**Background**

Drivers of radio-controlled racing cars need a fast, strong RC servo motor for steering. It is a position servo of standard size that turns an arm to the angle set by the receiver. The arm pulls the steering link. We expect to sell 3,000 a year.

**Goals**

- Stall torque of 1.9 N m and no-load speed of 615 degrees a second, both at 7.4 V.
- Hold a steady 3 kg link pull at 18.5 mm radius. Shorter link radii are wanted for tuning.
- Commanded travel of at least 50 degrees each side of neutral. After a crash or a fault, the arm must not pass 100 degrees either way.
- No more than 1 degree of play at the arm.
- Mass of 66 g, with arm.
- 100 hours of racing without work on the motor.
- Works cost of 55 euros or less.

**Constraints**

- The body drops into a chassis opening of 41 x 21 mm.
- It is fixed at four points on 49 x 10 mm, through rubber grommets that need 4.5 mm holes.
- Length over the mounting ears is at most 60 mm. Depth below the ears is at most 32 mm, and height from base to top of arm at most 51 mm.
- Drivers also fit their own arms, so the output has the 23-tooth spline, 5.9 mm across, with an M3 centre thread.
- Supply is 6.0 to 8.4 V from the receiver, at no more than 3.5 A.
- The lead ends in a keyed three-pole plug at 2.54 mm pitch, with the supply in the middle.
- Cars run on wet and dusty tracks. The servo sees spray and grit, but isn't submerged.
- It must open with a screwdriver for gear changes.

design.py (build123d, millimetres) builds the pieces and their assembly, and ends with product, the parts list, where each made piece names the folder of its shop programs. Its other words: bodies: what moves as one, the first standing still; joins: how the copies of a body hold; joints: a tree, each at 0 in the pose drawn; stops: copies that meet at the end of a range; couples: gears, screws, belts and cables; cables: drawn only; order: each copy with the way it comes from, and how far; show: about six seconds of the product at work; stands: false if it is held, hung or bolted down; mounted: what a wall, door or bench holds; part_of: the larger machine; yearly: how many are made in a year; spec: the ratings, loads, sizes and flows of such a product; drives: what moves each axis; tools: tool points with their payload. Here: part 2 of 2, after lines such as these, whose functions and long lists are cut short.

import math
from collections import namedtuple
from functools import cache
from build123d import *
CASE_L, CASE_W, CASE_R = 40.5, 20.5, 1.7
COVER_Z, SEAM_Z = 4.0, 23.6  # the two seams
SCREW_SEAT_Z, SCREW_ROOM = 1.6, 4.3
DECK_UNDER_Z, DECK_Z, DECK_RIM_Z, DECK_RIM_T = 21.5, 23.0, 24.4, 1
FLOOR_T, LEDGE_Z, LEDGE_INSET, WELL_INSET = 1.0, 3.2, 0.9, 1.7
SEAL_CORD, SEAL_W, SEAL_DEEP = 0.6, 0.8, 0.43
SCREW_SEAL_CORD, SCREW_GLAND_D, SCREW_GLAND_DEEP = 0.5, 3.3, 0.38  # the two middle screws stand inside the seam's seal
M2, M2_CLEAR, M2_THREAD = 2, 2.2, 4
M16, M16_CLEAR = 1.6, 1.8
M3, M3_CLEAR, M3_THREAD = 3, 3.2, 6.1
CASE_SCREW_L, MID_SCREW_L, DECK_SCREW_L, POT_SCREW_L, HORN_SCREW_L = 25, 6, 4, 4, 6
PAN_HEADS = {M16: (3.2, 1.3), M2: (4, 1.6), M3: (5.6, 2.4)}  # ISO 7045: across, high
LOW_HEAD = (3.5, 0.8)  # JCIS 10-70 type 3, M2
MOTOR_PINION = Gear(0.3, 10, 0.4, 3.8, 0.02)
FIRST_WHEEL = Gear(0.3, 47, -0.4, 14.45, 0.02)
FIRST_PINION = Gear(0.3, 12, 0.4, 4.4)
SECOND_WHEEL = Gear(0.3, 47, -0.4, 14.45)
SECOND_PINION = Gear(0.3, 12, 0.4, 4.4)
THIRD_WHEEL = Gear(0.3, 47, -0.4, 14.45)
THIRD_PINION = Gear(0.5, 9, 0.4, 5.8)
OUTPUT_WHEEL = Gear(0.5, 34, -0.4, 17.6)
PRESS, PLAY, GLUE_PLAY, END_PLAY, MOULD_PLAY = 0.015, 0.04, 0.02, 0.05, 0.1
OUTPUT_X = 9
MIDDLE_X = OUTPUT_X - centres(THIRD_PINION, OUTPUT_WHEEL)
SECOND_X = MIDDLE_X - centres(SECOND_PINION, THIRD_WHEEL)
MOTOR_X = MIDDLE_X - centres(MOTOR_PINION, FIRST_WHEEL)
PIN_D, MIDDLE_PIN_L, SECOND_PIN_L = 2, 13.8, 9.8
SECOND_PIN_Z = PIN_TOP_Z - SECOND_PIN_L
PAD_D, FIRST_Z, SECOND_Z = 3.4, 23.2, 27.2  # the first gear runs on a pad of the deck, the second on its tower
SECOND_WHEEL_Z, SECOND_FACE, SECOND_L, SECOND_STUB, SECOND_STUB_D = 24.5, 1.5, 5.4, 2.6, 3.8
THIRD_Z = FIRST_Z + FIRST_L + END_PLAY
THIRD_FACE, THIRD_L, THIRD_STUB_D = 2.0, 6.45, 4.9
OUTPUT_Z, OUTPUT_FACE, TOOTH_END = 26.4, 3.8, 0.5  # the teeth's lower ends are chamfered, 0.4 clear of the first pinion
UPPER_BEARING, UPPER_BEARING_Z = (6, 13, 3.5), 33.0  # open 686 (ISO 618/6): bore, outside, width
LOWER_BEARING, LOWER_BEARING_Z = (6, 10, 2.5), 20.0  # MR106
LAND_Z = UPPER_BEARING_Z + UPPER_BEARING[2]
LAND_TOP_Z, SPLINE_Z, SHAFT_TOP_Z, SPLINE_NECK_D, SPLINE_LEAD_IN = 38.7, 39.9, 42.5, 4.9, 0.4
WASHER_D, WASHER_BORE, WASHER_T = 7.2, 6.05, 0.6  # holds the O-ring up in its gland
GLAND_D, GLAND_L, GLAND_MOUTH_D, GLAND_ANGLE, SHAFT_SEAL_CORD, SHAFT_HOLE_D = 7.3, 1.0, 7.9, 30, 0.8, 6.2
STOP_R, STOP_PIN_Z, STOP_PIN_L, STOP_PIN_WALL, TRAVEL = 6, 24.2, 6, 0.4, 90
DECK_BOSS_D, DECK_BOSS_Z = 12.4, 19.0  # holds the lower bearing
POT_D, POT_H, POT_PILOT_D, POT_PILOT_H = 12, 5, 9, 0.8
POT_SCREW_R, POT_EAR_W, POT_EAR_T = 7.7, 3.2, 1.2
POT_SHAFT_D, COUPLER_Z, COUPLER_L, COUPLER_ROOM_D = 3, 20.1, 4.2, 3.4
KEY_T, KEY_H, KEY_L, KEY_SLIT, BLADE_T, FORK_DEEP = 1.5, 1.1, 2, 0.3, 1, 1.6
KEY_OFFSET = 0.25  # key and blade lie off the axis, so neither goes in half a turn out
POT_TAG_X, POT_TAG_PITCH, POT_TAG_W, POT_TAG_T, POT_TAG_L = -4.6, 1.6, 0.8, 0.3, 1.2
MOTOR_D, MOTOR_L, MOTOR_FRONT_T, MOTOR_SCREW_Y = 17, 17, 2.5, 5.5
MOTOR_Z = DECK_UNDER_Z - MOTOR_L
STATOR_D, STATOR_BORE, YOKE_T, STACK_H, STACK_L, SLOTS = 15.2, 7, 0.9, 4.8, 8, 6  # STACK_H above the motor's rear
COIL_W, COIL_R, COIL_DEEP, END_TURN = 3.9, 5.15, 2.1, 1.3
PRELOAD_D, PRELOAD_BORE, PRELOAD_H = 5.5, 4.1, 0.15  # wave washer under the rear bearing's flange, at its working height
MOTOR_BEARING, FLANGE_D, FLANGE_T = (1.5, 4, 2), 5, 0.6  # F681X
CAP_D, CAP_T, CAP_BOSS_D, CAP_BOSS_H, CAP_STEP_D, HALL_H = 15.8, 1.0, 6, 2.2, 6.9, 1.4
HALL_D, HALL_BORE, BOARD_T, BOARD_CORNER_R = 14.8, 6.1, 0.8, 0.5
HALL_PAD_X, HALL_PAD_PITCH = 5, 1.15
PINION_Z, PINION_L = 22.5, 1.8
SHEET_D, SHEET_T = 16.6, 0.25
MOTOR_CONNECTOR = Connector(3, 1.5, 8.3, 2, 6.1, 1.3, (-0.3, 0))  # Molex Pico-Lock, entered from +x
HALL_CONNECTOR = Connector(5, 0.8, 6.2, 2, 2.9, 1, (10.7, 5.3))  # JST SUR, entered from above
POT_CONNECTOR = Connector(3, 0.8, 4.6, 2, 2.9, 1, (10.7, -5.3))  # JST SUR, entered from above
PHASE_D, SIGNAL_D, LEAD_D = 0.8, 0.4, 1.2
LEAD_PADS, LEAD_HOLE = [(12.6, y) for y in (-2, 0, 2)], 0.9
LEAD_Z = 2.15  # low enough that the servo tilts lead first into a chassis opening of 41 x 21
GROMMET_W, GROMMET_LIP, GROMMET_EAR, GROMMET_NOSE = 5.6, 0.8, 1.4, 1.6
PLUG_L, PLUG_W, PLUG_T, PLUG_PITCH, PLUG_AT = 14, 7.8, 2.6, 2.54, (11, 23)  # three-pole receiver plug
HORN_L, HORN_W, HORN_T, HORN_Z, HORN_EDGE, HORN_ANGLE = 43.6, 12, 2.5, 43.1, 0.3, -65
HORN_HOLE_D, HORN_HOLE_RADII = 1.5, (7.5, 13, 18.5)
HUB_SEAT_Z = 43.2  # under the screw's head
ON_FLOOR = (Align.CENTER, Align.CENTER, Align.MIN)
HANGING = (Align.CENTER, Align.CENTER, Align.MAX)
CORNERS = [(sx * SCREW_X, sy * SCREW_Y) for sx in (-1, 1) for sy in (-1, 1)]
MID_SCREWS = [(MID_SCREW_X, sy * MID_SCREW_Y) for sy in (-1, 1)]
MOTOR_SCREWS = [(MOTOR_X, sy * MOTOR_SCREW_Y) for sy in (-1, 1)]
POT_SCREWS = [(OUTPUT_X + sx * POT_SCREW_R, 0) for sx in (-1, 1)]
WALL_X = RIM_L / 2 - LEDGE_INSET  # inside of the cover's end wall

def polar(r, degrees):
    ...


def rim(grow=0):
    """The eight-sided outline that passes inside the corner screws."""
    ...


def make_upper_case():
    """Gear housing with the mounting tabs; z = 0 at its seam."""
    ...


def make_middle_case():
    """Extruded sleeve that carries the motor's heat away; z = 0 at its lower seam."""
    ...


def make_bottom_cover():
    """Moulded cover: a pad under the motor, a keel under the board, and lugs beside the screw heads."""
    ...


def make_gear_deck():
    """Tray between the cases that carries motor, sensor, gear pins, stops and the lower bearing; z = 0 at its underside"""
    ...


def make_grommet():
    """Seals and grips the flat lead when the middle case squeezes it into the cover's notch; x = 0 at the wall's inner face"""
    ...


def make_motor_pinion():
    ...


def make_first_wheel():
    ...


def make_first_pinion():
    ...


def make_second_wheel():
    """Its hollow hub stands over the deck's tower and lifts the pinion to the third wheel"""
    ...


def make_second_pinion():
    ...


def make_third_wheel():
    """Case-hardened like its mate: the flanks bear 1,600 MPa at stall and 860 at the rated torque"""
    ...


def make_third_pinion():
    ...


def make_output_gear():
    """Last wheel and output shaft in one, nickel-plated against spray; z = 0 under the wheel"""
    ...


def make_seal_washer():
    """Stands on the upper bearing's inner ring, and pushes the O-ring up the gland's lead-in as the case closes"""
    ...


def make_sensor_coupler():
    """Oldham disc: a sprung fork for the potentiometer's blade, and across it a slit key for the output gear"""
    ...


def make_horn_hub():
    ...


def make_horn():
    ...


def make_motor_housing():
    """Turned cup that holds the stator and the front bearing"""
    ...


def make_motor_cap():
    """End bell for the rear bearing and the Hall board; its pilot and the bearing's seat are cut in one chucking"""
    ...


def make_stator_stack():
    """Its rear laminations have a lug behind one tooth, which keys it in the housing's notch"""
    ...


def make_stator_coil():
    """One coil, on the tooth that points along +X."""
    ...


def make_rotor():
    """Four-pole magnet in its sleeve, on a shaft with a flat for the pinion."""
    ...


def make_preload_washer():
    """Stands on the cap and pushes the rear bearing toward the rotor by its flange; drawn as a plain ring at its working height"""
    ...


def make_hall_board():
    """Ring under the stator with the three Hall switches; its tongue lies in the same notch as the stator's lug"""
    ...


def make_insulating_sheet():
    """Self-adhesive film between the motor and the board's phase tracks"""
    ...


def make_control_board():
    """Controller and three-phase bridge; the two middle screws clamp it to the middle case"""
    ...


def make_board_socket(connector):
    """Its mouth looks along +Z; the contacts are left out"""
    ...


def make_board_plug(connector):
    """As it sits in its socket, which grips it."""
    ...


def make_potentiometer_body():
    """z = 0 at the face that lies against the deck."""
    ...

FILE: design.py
@cache
def make_potentiometer_shaft():
    blade = COUPLER_Z - DECK_BOSS_Z
    with BuildPart() as shaft:
        with Locations((0, 0, blade)):
            Cylinder(POT_SHAFT_D / 2, blade + POT_H - POT_PILOT_H, align=HANGING)
        with BuildSketch(Plane.XY.offset(blade)):
            Circle(POT_SHAFT_D / 2)
            with Locations((KEY_OFFSET, 0)):
                Rectangle(BLADE_T, 2 * POT_SHAFT_D, mode=Mode.INTERSECT)
        extrude(amount=FORK_DEEP - 0.1)
    return shaft.part


@cache
def make_plug():
    """Its lead enters at x = 0; the two bevels key it in the receiver."""
    with BuildPart() as plug:
        Box(PLUG_L, PLUG_W, PLUG_T, align=(Align.MAX, Align.CENTER, Align.MIN))
        chamfer(plug.edges().filter_by(Axis.X).group_by(Axis.Z)[-1], 0.6)
        for y in (-PLUG_PITCH, 0, PLUG_PITCH):
            with Locations((-PLUG_L, y, PLUG_T / 2)):
                Box(12, 1, 1, mode=Mode.SUBTRACT)
            with Locations((-PLUG_L / 2 + 2, y, PLUG_T)):
                Box(3, 1.4, 0.8, mode=Mode.SUBTRACT)
    return plug.part


# ---------------------------------------------------------------- standard parts

@cache
def make_pan_screw(d, length, head=None):
    """Cross recess; z = 0 under the head."""
    head_d, head_h = head or PAN_HEADS[d]
    with BuildPart() as screw:
        with BuildSketch(Plane.XZ):
            with BuildLine():
                Polyline((0.3 * head_d, head_h), (0, head_h), (0, -length), (0.38 * d, -length), (d / 2, 0.12 * d - length), (d / 2, 0),
                         (head_d / 2, 0), (head_d / 2, 0.45 * head_h))
                RadiusArc((head_d / 2, 0.45 * head_h), (0.3 * head_d, head_h), -0.3 * head_d)
            make_face()
        revolve()
        for plane in (Plane.XZ, Plane.YZ):
            with BuildSketch(plane):
                Polygon((-0.28 * head_d, head_h), (-0.08 * head_d, 0.25 * head_h), (0.08 * head_d, 0.25 * head_h), (0.28 * head_d, head_h), align=None)
            extrude(amount=0.06 * head_d, both=True, mode=Mode.SUBTRACT)
    return screw.part


@cache
def make_pin(length):
    with BuildPart() as pin:
        Cylinder(PIN_D / 2, length, align=ON_FLOOR)
        chamfer(pin.edges().filter_by(GeomType.CIRCLE), 0.15)
    return pin.part


@cache
def make_spring_pin():
    """As it sits in its hole, with the slot on +X."""
    with BuildPart() as pin:
        add(make_pin(STOP_PIN_L))
        Cylinder(PIN_D / 2 - STOP_PIN_WALL, STOP_PIN_L, align=ON_FLOOR, mode=Mode.SUBTRACT)
        Box(PIN_D, STOP_PIN_WALL / 2, STOP_PIN_L, align=(Align.MIN, Align.CENTER, Align.MIN), mode=Mode.SUBTRACT)
    return pin.part


def race_d(bearing):
    return bearing[0] + 0.3 * (bearing[1] - bearing[0])


@cache
def make_inner_ring(bearing):
    bore, _, width = bearing
    with BuildPart() as ring:
        Cylinder(race_d(bearing) / 2, width, align=ON_FLOOR)
        Cylinder(bore / 2, width, align=ON_FLOOR, mode=Mode.SUBTRACT)
    return ring.part


@cache
def make_outer_ring(bearing, flanged=False):
    """Drawn in one with the balls and any shields; a flange lies at z = 0"""
    _, outside, width = bearing
    with BuildPart() as ring:
        Cylinder(outside / 2, width, align=ON_FLOOR)
        if flanged:
            Cylinder(FLANGE_D / 2, FLANGE_T, align=ON_FLOOR)
        Cylinder((race_d(bearing) + PLAY) / 2, width, align=ON_FLOOR, mode=Mode.SUBTRACT)
    return ring.part


@cache
def make_o_ring(bore, cord):
    with BuildPart() as seal:
        Torus((bore + cord) / 2, cord / 2)
    return seal.part


@cache
def make_seam_seal():
    """An O-ring as it lies in its eight-sided groove."""
    path = rim(SEAL_W / 2).wire()
    with BuildPart() as seal:
        with BuildSketch(Plane(path @ 0, z_dir=path % 0)):
            Circle(SEAL_CORD / 2)
        sweep(path=path)
    return seal.part


# ---------------------------------------------------------------- places

def meshed(gear, turn, mate, toward):
    """The angle at which mate, lying in the direction toward from gear, has a gap for gear's tooth."""
    pitches = (toward - turn) * gear.teeth / 360
    return (toward + 180 - (0.5 - pitches) * 360 / mate.teeth) % (360 / mate.teeth)


THIRD_TURN = meshed(OUTPUT_WHEEL, 0, THIRD_PINION, 180)
SECOND_TURN = meshed(THIRD_WHEEL, THIRD_TURN, SECOND_PINION, 180)
FIRST_TURN = meshed(SECOND_WHEEL, SECOND_TURN, FIRST_PINION, 0)
ROTOR_TURN = meshed(FIRST_WHEEL, FIRST_TURN, MOTOR_PINION, 180)


def on(x, z, turn=0):
    return Location((x, 0, z), (0, 0, turn))


def head_down(x, y, z):
    return Location((x, y, z), (180, 0, 0))


MOTOR = on(MOTOR_X, MOTOR_Z)
MOTOR_BEARINGS = [head_down(MOTOR_X, 0, MOTOR_Z + CAP_BOSS_H + PRELOAD_H + FLANGE_T), on(MOTOR_X, DECK_UNDER_Z - MOTOR_FRONT_T - FLANGE_T)]
MOTOR_SOCKET = Plane((*MOTOR_CONNECTOR.at, COVER_Z + MOTOR_CONNECTOR.thick / 2), x_dir=(0, 1, 0), z_dir=(1, 0, 0)).location
HALL_SOCKET, POT_SOCKET = (Location((*connector.at, COVER_Z)) for connector in (HALL_CONNECTOR, POT_CONNECTOR))

if __name__ == "__main__":
    assembly = Compound(children=[
        on(0, COVER_Z) * make_middle_case(),  # Middle case-1
        on(0, SEAM_Z) * make_upper_case(),  # Upper case-1
        on(0, 0) * make_bottom_cover(),  # Bottom cover-1
        on(0, DECK_UNDER_Z) * make_gear_deck(),  # Gear deck-1
        *[on(0, z - SEAL_DEEP / 2) * make_seam_seal() for z in (COVER_Z, SEAM_Z)],  # Seam seal
        *[head_down(x, y, SCREW_SEAT_Z) * make_pan_screw(M2, CASE_SCREW_L, LOW_HEAD) for x, y in CORNERS],  # Case screw
        *[head_down(x, y, SCREW_SEAT_Z) * make_pan_screw(M2, MID_SCREW_L) for x, y in MID_SCREWS],  # Cover screw
        *[Location((x, y, DECK_Z)) * make_pan_screw(M16, DECK_SCREW_L) for x, y in MOTOR_SCREWS],  # Deck screw
        *[head_down(x, y, DECK_BOSS_Z - POT_EAR_T) * make_pan_screw(M16, POT_SCREW_L) for x, y in POT_SCREWS],  # Sensor screw
        *[Location((x, y, SCREW_SEAT_Z + SCREW_GLAND_DEEP / 2)) * make_o_ring(M2, SCREW_SEAL_CORD) for x, y in MID_SCREWS],  # Screw seal
        on(MIDDLE_X, DECK_UNDER_Z) * make_pin(MIDDLE_PIN_L),  # Middle pin-1
        on(SECOND_X, SECOND_PIN_Z) * make_pin(SECOND_PIN_L),  # Second pin-1
        MOTOR * make_motor_housing(),  # Motor housing-1
        MOTOR * make_motor_cap(),  # Motor cap-1
        MOTOR * make_stator_stack(),  # Motor stator-1
        *[on(MOTOR_X, MOTOR_Z, k * 360 / SLOTS) * make_stator_coil() for k in range(SLOTS)],  # Motor coil
        on(MOTOR_X, MOTOR_Z, ROTOR_TURN) * make_rotor(),  # Motor rotor-1
        *[place * make_outer_ring(MOTOR_BEARING, True) for place in MOTOR_BEARINGS],  # Motor bearing outer ring
        *[place * make_inner_ring(MOTOR_BEARING) for place in MOTOR_BEARINGS],  # Motor bearing inner ring
        on(MOTOR_X, MOTOR_Z + CAP_BOSS_H) * make_preload_washer(),  # Preload washer-1
        on(MOTOR_X, MOTOR_Z + HALL_H) * make_hall_board(),  # Hall board-1
        on(MOTOR_X, MOTOR_Z - SHEET_T) * make_insulating_sheet(),  # Insulating sheet-1
        on(MOTOR_X, PINION_Z, ROTOR_TURN) * make_motor_pinion(),  # Motor pinion-1
        on(MIDDLE_X, FIRST_Z, FIRST_TURN) * make_first_wheel(),  # First wheel-1
        on(MIDDLE_X, FIRST_Z, FIRST_TURN) * make_first_pinion(),  # First pinion-1
        on(SECOND_X, SECOND_WHEEL_Z, SECOND_TURN) * make_second_wheel(),  # Second wheel-1
        on(SECOND_X, SECOND_Z, SECOND_TURN) * make_second_pinion(),  # Second pinion-1
        on(MIDDLE_X, THIRD_Z + THIRD_L - THIRD_FACE, THIRD_TURN) * make_third_wheel(),  # Third wheel-1
        on(MIDDLE_X, THIRD_Z, THIRD_TURN) * make_third_pinion(),  # Third pinion-1
        on(OUTPUT_X, OUTPUT_Z) * make_output_gear(),  # Output gear-1
        on(OUTPUT_X + STOP_R, STOP_PIN_Z) * make_spring_pin(),  # Stop pin-1
        on(OUTPUT_X, LOWER_BEARING_Z) * make_outer_ring(LOWER_BEARING),  # Lower bearing outer ring-1
        on(OUTPUT_X, LOWER_BEARING_Z) * make_inner_ring(LOWER_BEARING),  # Lower bearing inner ring-1
        on(OUTPUT_X, UPPER_BEARING_Z) * make_outer_ring(UPPER_BEARING),  # Upper bearing outer ring-1
        on(OUTPUT_X, UPPER_BEARING_Z) * make_inner_ring(UPPER_BEARING),  # Upper bearing inner ring-1
        on(OUTPUT_X, LAND_Z) * make_seal_washer(),  # Seal washer-1
        on(OUTPUT_X, LAND_Z + WASHER_T + GLAND_L / 2) * make_o_ring(UPPER_BEARING[0], SHAFT_SEAL_CORD),  # Shaft seal-1
        on(OUTPUT_X, COUPLER_Z) * make_sensor_coupler(),  # Sensor coupler-1
        on(OUTPUT_X, DECK_BOSS_Z) * make_potentiometer_body(),  # Potentiometer body-1
        on(OUTPUT_X, DECK_BOSS_Z) * make_potentiometer_shaft(),  # Potentiometer shaft-1
        on(0, LEDGE_Z) * make_control_board(),  # Control board-1
        MOTOR_SOCKET * make_board_socket(MOTOR_CONNECTOR),  # Motor socket-1
        MOTOR_SOCKET * make_board_plug(MOTOR_CONNECTOR),  # Motor plug-1
        HALL_SOCKET * make_board_socket(HALL_CONNECTOR),  # Hall socket-1
        HALL_SOCKET * make_board_plug(HALL_CONNECTOR),  # Hall plug-1
        POT_SOCKET * make_board_socket(POT_CONNECTOR),  # Sensor socket-1
        POT_SOCKET * make_board_plug(POT_CONNECTOR),  # Sensor plug-1
        on(WALL_X, 0) * make_grommet(),  # Lead grommet-1
        Location((*PLUG_AT, 0)) * make_plug(),  # Plug-1
        on(OUTPUT_X, SPLINE_Z, HORN_ANGLE) * make_horn_hub(),  # Horn hub-1
        on(OUTPUT_X, HORN_Z, HORN_ANGLE) * make_horn(),  # Horn-1
        on(OUTPUT_X, HUB_SEAT_Z, -20) * make_pan_screw(M3, HORN_SCREW_L),  # Horn screw-1
    ])


# ---------------------------------------------------------------- wiring

# The three inner leads are 25 to 30 mm long, so that they are plugged in with the cover held 15 mm under the case, and fold in as it closes.
UP, DOWN, EAST, WEST, NORTH, SOUTH = [0, 0, 1], [0, 0, -1], [1, 0, 0], [-1, 0, 0], [0, 1, 0], [0, -1, 0]
PHASE_BEND, SIGNAL_BEND, RIBBON_PITCH = 2.7, 2, 0.5
PHASE_LOOP_X, HALL_LOOP_Y, HALL_LOOP_Z, POT_LOOP_X = 10.8, -3.8, 11.8, 16.3
NOTCH_X = MOTOR_X + MOTOR_D / 2


def wire(d, colour, *points):
    return {"d": d, "finish": f"{colour} plastic", "through": [["case", list(at), list(way)] for at, way in points]}


def plug_end(connector, k):
    """Where the core k places from the middle enters an upright plug."""
    x, y = connector.at
    return (x + k * connector.pitch, y, COVER_Z + connector.deep + connector.head), DOWN


def phase_wire(k, colour):
    """Out of the motor's notch, over the socket, and back into the plug."""
    plug = MOTOR_CONNECTOR
    start, y, z, low = k * (PHASE_D + 0.2), k * plug.pitch, MOTOR_Z + STACK_H - END_TURN / 2, COVER_Z + plug.thick / 2
    return wire(PHASE_D, colour, ((MOTOR_X + COIL_R + COIL_DEEP / 2, start, z), EAST), ((NOTCH_X, start, z), EAST),
                ((PHASE_LOOP_X, y, low + 2 * PHASE_BEND), EAST), ((PHASE_LOOP_X + PHASE_BEND, y, low + PHASE_BEND), DOWN), ((PHASE_LOOP_X, y, low), WEST),
                ((plug.at[0] + plug.deep + plug.head, y, low), WEST))


def hall_wire(k, colour):
    """Out of the motor's notch, up beside the phase wires and across them."""
    (x, y), side, z = HALL_CONNECTOR.at, k * RIBBON_PITCH, MOTOR_Z + HALL_H + BOARD_T + SIGNAL_D / 2
    return wire(SIGNAL_D, colour, ((MOTOR_X + HALL_PAD_X, -k * HALL_PAD_PITCH, z), EAST), ((NOTCH_X, -side, z), EAST),
                ((x / 4, HALL_LOOP_Y + 0.6 - side, z + 1.4), (1, -0.4, 0.8)), ((x - 1.5 * SIGNAL_BEND, HALL_LOOP_Y - side, HALL_LOOP_Z), EAST),
                ((x + side, HALL_LOOP_Y + 1.5 * SIGNAL_BEND, HALL_LOOP_Z), NORTH), ((x + side, y - SIGNAL_BEND, HALL_LOOP_Z), NORTH), plug_end(HALL_CONNECTOR, k))


def pot_wire(k, colour):
    """From its tag along under the potentiometer, and in a loop by the end wall."""
    side, z = k * RIBBON_PITCH, DECK_BOSS_Z - POT_H - POT_TAG_L / 2
    x, low = POT_LOOP_X + side, z - 2 * SIGNAL_BEND
    return wire(SIGNAL_D, colour, ((OUTPUT_X + POT_TAG_X + POT_TAG_T / 2, -k * POT_TAG_PITCH, z), EAST), ((POT_LOOP_X - SIGNAL_BEND, -side, z), EAST),
                ((x, SIGNAL_BEND, z), NORTH), ((x, 2 * SIGNAL_BEND, z - SIGNAL_BEND), DOWN), ((x, SIGNAL_BEND, low), SOUTH), ((x, -SIGNAL_BEND / 2, low), SOUTH),
                ((POT_LOOP_X - 1.5 * SIGNAL_BEND + side, POT_CONNECTOR.at[1] + 0.6 - side, low + 1), WEST), plug_end(POT_CONNECTOR, k))


def lead_core(k, colour):
    y, nose = k * LEAD_D, CASE_L / 2 + GROMMET_NOSE
    bend, low = 5, PLUG_T / 2
    return wire(LEAD_D, colour, ((*LEAD_PADS[k + 1], LEDGE_Z - LEAD_D / 2), EAST), ((WALL_X - GROMMET_LIP, y, LEAD_Z), EAST), ((nose, y, LEAD_Z), EAST),
                ((nose + bend - y, bend, LEAD_Z), NORTH), ((nose + bend - y, PLUG_AT[1] - 8, low), NORTH),
                ((nose - 2, PLUG_AT[1] - y, low), WEST), ((PLUG_AT[0], PLUG_AT[1] - k * PLUG_PITCH, low), WEST))


def copies(name, count):
    return [f"{name}-{k + 1}" for k in range(count)]


def made(name, material, finish, **more):
    return {name: {"folder": name.lower().replace(" ", "_"), "material": material, "finish": finish, **more}}


def thread(d, pitch, start, end, male=False):
    return {"male": male, "d": d, "pitch": pitch, "from": list(start), "to": list(end)}


def ball_bearing(name, sold_as, grams):
    return {f"{name} {ring} ring": {"bought": sold_as, "material": "bearing steel 100Cr6", "finish": "ground steel", "grams": grams * share}
            for ring, share in (("outer", 0.7), ("inner", 0.3))}


def plug_and_socket(name, sold_as, grams):
    return {f"{name} {half}": {"bought": f"{sold_as}, {kind}", "material": "PBT-GF30", "finish": "white plastic", "grams": grams / 2}
            for half, kind in (("socket", "surface-mount socket"), ("plug", "keyed plug"))}


def hinge(name, body, x, z, **more):
    return {"name": name, "type": "hinge", "on": "case", "moves": body, "at": [x, 0, z], "axis": [0, 0, 1], **more}


def stage(follows, drive, pinion, wheel, between):
    return {"follows": follows, "drive": drive, "ratio": -wheel.teeth / pinion.teeth, "between": between}


def put(names, way, travel):
    return {"put": [names] if isinstance(names, str) else names, "from": way, "travel": travel}


def rings(bearing, k=1):
    return [f"{bearing} outer ring-{k}", f"{bearing} inner ring-{k}"]


MOTOR_KIT = "frameless brushless motor 15.2 x 8, 6 slots, 4 poles, 7.4 V, 3800 rpm/V, 2.5 mN m/A, 3.6 A peak, keyed stator, rotor on its shaft"
POTENTIOMETER = "servo potentiometer 12 mm, 5k linear, 220 degrees, two ears, offset blade shaft"
COILS, LEADS = copies("Motor coil", SLOTS), ("Motor", "Hall", "Sensor")
LINK_X, LINK_Y = polar(HORN_HOLE_RADII[-1], HORN_ANGLE)

product = {
    "name": "Brushless RC servo, standard size (SRG-BX)",
    "yearly": 3000,
    "pieces": {
        **made("Upper case", "aluminium 6061-T6", "#69707a anodised aluminium"),
        **made("Middle case", "aluminium 6063-T6", "#2b2d30 anodised aluminium"),
        **made("Bottom cover", "PA6-GF30", "#383b3f plastic"),
        **made("Gear deck", "aluminium 6061-T6", "aluminium"),
        **made("Seal washer", "brass C360", "brass"),
        **made("Lead grommet", "rubber NBR", "black rubber"),
        **made("Motor housing", "aluminium 6061-T6", "aluminium"),
        **made("Motor cap", "aluminium 6061-T6", "aluminium"),
        **made("Hall board", "FR4", "green"),
        **made("Insulating sheet", "PET", "white plastic"),
        **made("Motor pinion", "brass C360", "brass"),
        **made("First wheel", "brass C360", "brass"),
        **made("First pinion", "alloy steel 42CrMo4", "steel"),
        **made("Second wheel", "phosphor bronze", "bronze"),
        **made("Second pinion", "case-hardening steel 16MnCr5", "steel"),
        **made("Third wheel", "case-hardening steel 16MnCr5", "steel"),
        **made("Third pinion", "case-hardening steel 16MnCr5", "steel"),
        **made("Output gear", "case-hardening steel 16MnCr5", "nickel"),
        **made("Sensor coupler", "acetal (POM)", "white plastic"),
        **made("Control board", "FR4", "green"),
        **made("Horn hub", "brass C360", "brass"),
        **made("Horn", "PA6-GF30", "#2c2d31 plastic"),
        "Motor stator": {"bought": MOTOR_KIT, "material": "laminated silicon steel", "finish": "steel", "grams": 4.6},
        "Motor coil": {"bought": MOTOR_KIT, "material": "copper", "finish": "copper", "grams": 0.35},
        "Motor rotor": {"bought": MOTOR_KIT, "material": "neodymium magnet on a steel shaft", "finish": "nickel", "grams": 2.6},
        **ball_bearing("Motor bearing", "flanged ball bearing F681XZZ 1.5 x 4 x 2", 0.14),
        **ball_bearing("Lower bearing", "ball bearing MR106 6 x 10 x 2.5, open", 0.55),
        **ball_bearing("Upper bearing", "ball bearing 686 6 x 13 x 3.5, open", 1.9),
        "Preload washer": {"bought": "wave spring washer for bearing F681X, 4.1 x 5.5 x 0.05, three waves, 0.33 free, 1.25 N at 0.15",
                           "material": "stainless spring steel 301", "finish": "steel", "grams": 0.004},
        "Potentiometer body": {"bought": POTENTIOMETER, "material": "PBT-GF30", "finish": "black plastic", "grams": 1.2},
        "Potentiometer shaft": {"bought": POTENTIOMETER, "material": "brass", "finish": "brass", "grams": 0.4},
        **plug_and_socket("Motor", "connector Molex Pico-Lock, 3 poles, 1.5 mm pitch, 3.5 A", 0.25),
        **plug_and_socket("Hall", "connector JST SUR, 5 poles, 0.8 mm pitch, 0.5 A", 0.08),
        **plug_and_socket("Sensor", "connector JST SUR, 3 poles, 0.8 mm pitch, 0.5 A", 0.06),
        "Plug": {"bought": "servo plug, 3 poles, 2.54 mm pitch, keyed, 4 A", "material": "PBT-GF30", "finish": "blue plastic", "grams": 0.5},
        "Middle pin": {"bought": "needle roller 2 x 13.8, DIN 5402, hardened and ground", "material": "hardened steel, 60 HRC", "finish": "ground steel", "grams": 0.34},
        "Second pin": {"bought": "needle roller 2 x 9.8, DIN 5402, hardened and ground", "material": "hardened steel, 60 HRC", "finish": "ground steel", "grams": 0.24},
        "Stop pin": {"bought": "slotted spring pin ISO 8752 2 x 6, heavy duty, 2.82 kN", "material": "spring steel", "finish": "blackened steel", "grams": 0.09},
        "Shaft seal": {"bought": "ORING 6x0.8", "material": "rubber NBR", "finish": "black rubber"},
        "Seam seal": {"bought": "O-ring 31 x 0.6, NBR", "material": "rubber NBR", "finish": "black rubber", "grams": 0.03},
        "Screw seal": {"bought": f"ORING {M2}x{SCREW_SEAL_CORD}", "material": "rubber NBR", "finish": "black rubber"},
        "Case screw": {"bought": f"low pan head precision screw M2 x {CASE_SCREW_L}, cross recess, JCIS 10-70 type 3", "material": "steel", "finish": "blackened steel",
                       "grams": 0.6, "threads": [thread(M2, 0.4, (0, 0, 8 - CASE_SCREW_L), (0, 0, -CASE_SCREW_L), male=True)]},
        "Cover screw": {"bought": f"ISO7045 M2x{MID_SCREW_L}", "finish": "blackened steel"},
        "Deck screw": {"bought": f"ISO7045 M1.6x{DECK_SCREW_L}", "finish": "zinc steel"},
        "Sensor screw": {"bought": f"ISO7045 M1.6x{POT_SCREW_L}", "finish": "zinc steel"},
        "Horn screw": {"bought": f"ISO7045 M3x{HORN_SCREW_L}", "finish": "blackened steel"},
    },
    "bodies": {
        "case": ["Middle case-1"],
        "output": ["Output gear-1", "Stop pin-1", "Lower bearing inner ring-1", "Upper bearing inner ring-1", "Seal washer-1", "Sensor coupler-1",
                   "Potentiometer shaft-1", "Horn hub-1", "Horn-1", "Horn screw-1"],
        "third gear": ["Third wheel-1", "Third pinion-1"],
        "second gear": ["Second wheel-1", "Second pinion-1"],
        "first gear": ["First wheel-1", "First pinion-1"],
        "rotor": ["Motor rotor-1", "Motor pinion-1", *copies("Motor bearing inner ring", 2)],
    },
    # Screws that go into metal take thread locker, and the teeth and pins are greased
    "joins": [
        ["Motor stator-1", "Motor housing-1", "glue"],
        ["Motor cap-1", "Motor housing-1", "glue"],
        ["Motor bearing outer ring-2", "Motor housing-1", "press"],
        ["Hall board-1", "Motor cap-1", "glue"],
        *[[f"{name} socket-1", "Control board-1", "solder"] for name in LEADS],
        *[[f"{name} plug-1", f"{name} socket-1", "press"] for name in LEADS],
        ["Insulating sheet-1", "Motor cap-1", "glue"],
        ["Motor pinion-1", "Motor rotor-1", "glue"],
        *[[f"{gear} wheel-1", f"{gear} pinion-1", "press"] for gear in ("First", "Second", "Third")],
        ["Stop pin-1", "Output gear-1", "press"],  # it grips by its own spring, and is drawn at the size of its hole
        ["Lower bearing outer ring-1", "Gear deck-1", "press"],
        ["Upper bearing inner ring-1", "Output gear-1", "press"],
        ["Horn-1", "Horn hub-1", "overmould"],
    ],
    "joints": [
        hinge("output", "output", OUTPUT_X, UPPER_BEARING_Z, range=[-TRAVEL, TRAVEL]),  # from stop to stop; the usual pulses command 62 degrees each way
        hinge("third gear", "third gear", MIDDLE_X, THIRD_Z),
        hinge("second gear", "second gear", SECOND_X, SECOND_Z),
        hinge("first gear", "first gear", MIDDLE_X, FIRST_Z),
        hinge("rotor", "rotor", MOTOR_X, MOTOR_Z + STACK_H),
    ],
    "stops": [{"joint": "output", "at": end, "between": ["Stop pin-1", "Gear deck-1"]} for end in (-TRAVEL, TRAVEL)],
    "couples": [
        stage("third gear", "output", THIRD_PINION, OUTPUT_WHEEL, ["Third pinion-1", "Output gear-1"]),
        stage("second gear", "third gear", SECOND_PINION, THIRD_WHEEL, ["Second pinion-1", "Third wheel-1"]),
        stage("first gear", "second gear", FIRST_PINION, SECOND_WHEEL, ["First pinion-1", "Second wheel-1"]),
        stage("rotor", "first gear", MOTOR_PINION, FIRST_WHEEL, ["Motor pinion-1", "First wheel-1"]),
    ],
    # 2.51 mN m/A x 272 x 0.8 gives 1.9 N m at the stall current of 3.5 A, and 0.55 N m at 1 A; 28,100 rpm at 7.4 V gives 60 degrees in 0.097 s.
    "drives": [{"joint": "output", "by": ["Motor stator-1", "Motor rotor-1"], "rated": 0.55, "peak": 1.9, "speed": 615, "brake": False}],
    # The load is the steering link's pull at the outer hole, not a weight
    "tools": [{"on": "Horn-1", "at": [OUTPUT_X + LINK_X, LINK_Y, HORN_Z + HORN_T], "payload_kg": 3}],
    # Rails: VBAT, 6.0 to 8.4 V from the receiver through the plug and the lead, limited to 3.5 A; +3V3, 25 mA, from the board's regulator.
    # Motor: three half bridges on the control board, through the motor plug and the three phase wires. One timer drives all six gates
    #   at 20 kHz with 0.5 us of dead time, the high ones through push-pull drivers on VBAT.
    #   At high speed the controller switches the windings earlier.
    # Supply watch: VBAT through a divider to a 12-bit input. Locked out on a low supply, the drivers turn the high transistors on,
    #   so the controller cuts the current back under 5.2 V and holds the low ones off under 4.8 V. Over 9 V it brakes on the windings alone.
    # Hall switches: +3V3 and three controller inputs with pull-ups, through the Hall plug and five wires.
    # Potentiometer: +3V3 and a 12-bit input, through the sensor plug and three wires.
    # Command: the lead's third core. There is no brake or stop button; without pulses, or after a stall, the bridges open.
    "cables": [
        *[phase_wire(k, colour) for k, colour in enumerate(("yellow", "blue", "red"), -1)],
        *[hall_wire(k, colour) for k, colour in enumerate(("red", "yellow", "green", "blue", "black"), -2)],
        *[pot_wire(k, colour) for k, colour in enumerate(("black", "white", "red"), -1)],
        *[lead_core(k, colour) for k, colour in enumerate(("black", "red", "blue"), -1)],
    ],
    "order": [
        {"group": "cap", "steps": [
            {"put": ["Motor cap-1"]},
            put("Hall board-1", UP, 5)]},
        {"group": "motor", "steps": [
            {"put": ["Motor housing-1"]},
            put(rings("Motor bearing", 2), DOWN, 20),
            put(["Motor stator-1", *COILS], DOWN, 20),
            put("Motor rotor-1", DOWN, 25),
            put(rings("Motor bearing", 1), DOWN, 6),
            put("Preload washer-1", DOWN, 6),
            put("@cap", DOWN, 6),
            put("Motor pinion-1", UP, 5),  # the shaft's rear end is held through the cap
            put("Insulating sheet-1", DOWN, 5)]},
        {"group": "first", "steps": [{"put": ["First pinion-1"]}, put("First wheel-1", DOWN, 4)]},
        {"group": "second", "steps": [{"put": ["Second wheel-1"]}, put("Second pinion-1", UP, 6)]},
        {"group": "third", "steps": [{"put": ["Third pinion-1"]}, put("Third wheel-1", UP, 4)]},
        {"group": "shaft", "steps": [{"put": ["Output gear-1"]}, put("Stop pin-1", UP, 8), put("Sensor coupler-1", DOWN, 8)]},
        {"group": "gearbox", "steps": [
            {"put": ["Gear deck-1"]},
            put(rings("Lower bearing"), UP, 8),
            {"put": ["@first"], "path": [[1, 0, 0], [0, 0, 8]]},
            put("@motor", DOWN, 8),
            put(copies("Deck screw", 2), UP, 10),
            put(["Middle pin-1", "Second pin-1"], UP, 10),
            put("@second", UP, 14),
            put("@shaft", UP, 16),
            put("@third", UP, 18),
            put(rings("Upper bearing"), UP, 12),  # an anvil backs the shaft's foot through the deck
            put("Seal washer-1", UP, 8),
            put("Shaft seal-1", UP, 8),
            put(["Potentiometer body-1", "Potentiometer shaft-1"], DOWN, 8),
            put(copies("Sensor screw", 2), DOWN, 10)]},
        {"put": ["Middle case-1"]},
        put("@gearbox", UP, 24),
        put("Seam seal-2", UP, 22),
        put("Upper case-1", UP, 22),
        {"group": "board", "steps": [{"put": ["Control board-1"]}, put([f"{name} socket-1" for name in LEADS], UP, 5)]},
        {"group": "cover", "steps": [
            {"put": ["Bottom cover-1"]},
            put("Lead grommet-1", UP, 6),  # on the lead, which is soldered to the board
            put("@board", UP, 6),
            put("Seam seal-1", UP, 8),
            put("Motor plug-1", EAST, 5),
            put(["Hall plug-1", "Sensor plug-1"], UP, 4)]},
        put("@cover", DOWN, 15),
        put(copies("Case screw", 4), DOWN, 28),
        put(copies("Screw seal", 2), DOWN, 4),
        put(copies("Cover screw", 2), DOWN, 10),
        {"group": "horn", "steps": [{"put": ["Horn hub-1"]}, put("Horn-1", UP, 6)]},  # it is moulded round the hub, not pushed on
        put("@horn", UP, 6),
        put("Horn screw-1", UP, 10),
        put("Plug-1", UP, 6),  # it is crimped to the lead
    ],
    "show": [
        {"move": {"output": 62}, "seconds": 1.0},
        {"move": {"output": -62}, "seconds": 1.6},
        {"move": {"output": 25}, "seconds": 0.8},
        {"move": {"output": -25}, "seconds": 0.6},
        {"move": {"output": 62}, "seconds": 1.0},
        {"move": {"output": 0}, "seconds": 1.0},
    ],
    "stands": False,
    "mounted": ["Upper case-1"],
    "part_of": "radio-controlled car",
    "spec": {
        "grams": 66,
        "volts": 7.4,
        "loads": [{"joint": "output", "newton_metres": 1.9}],
    },
}
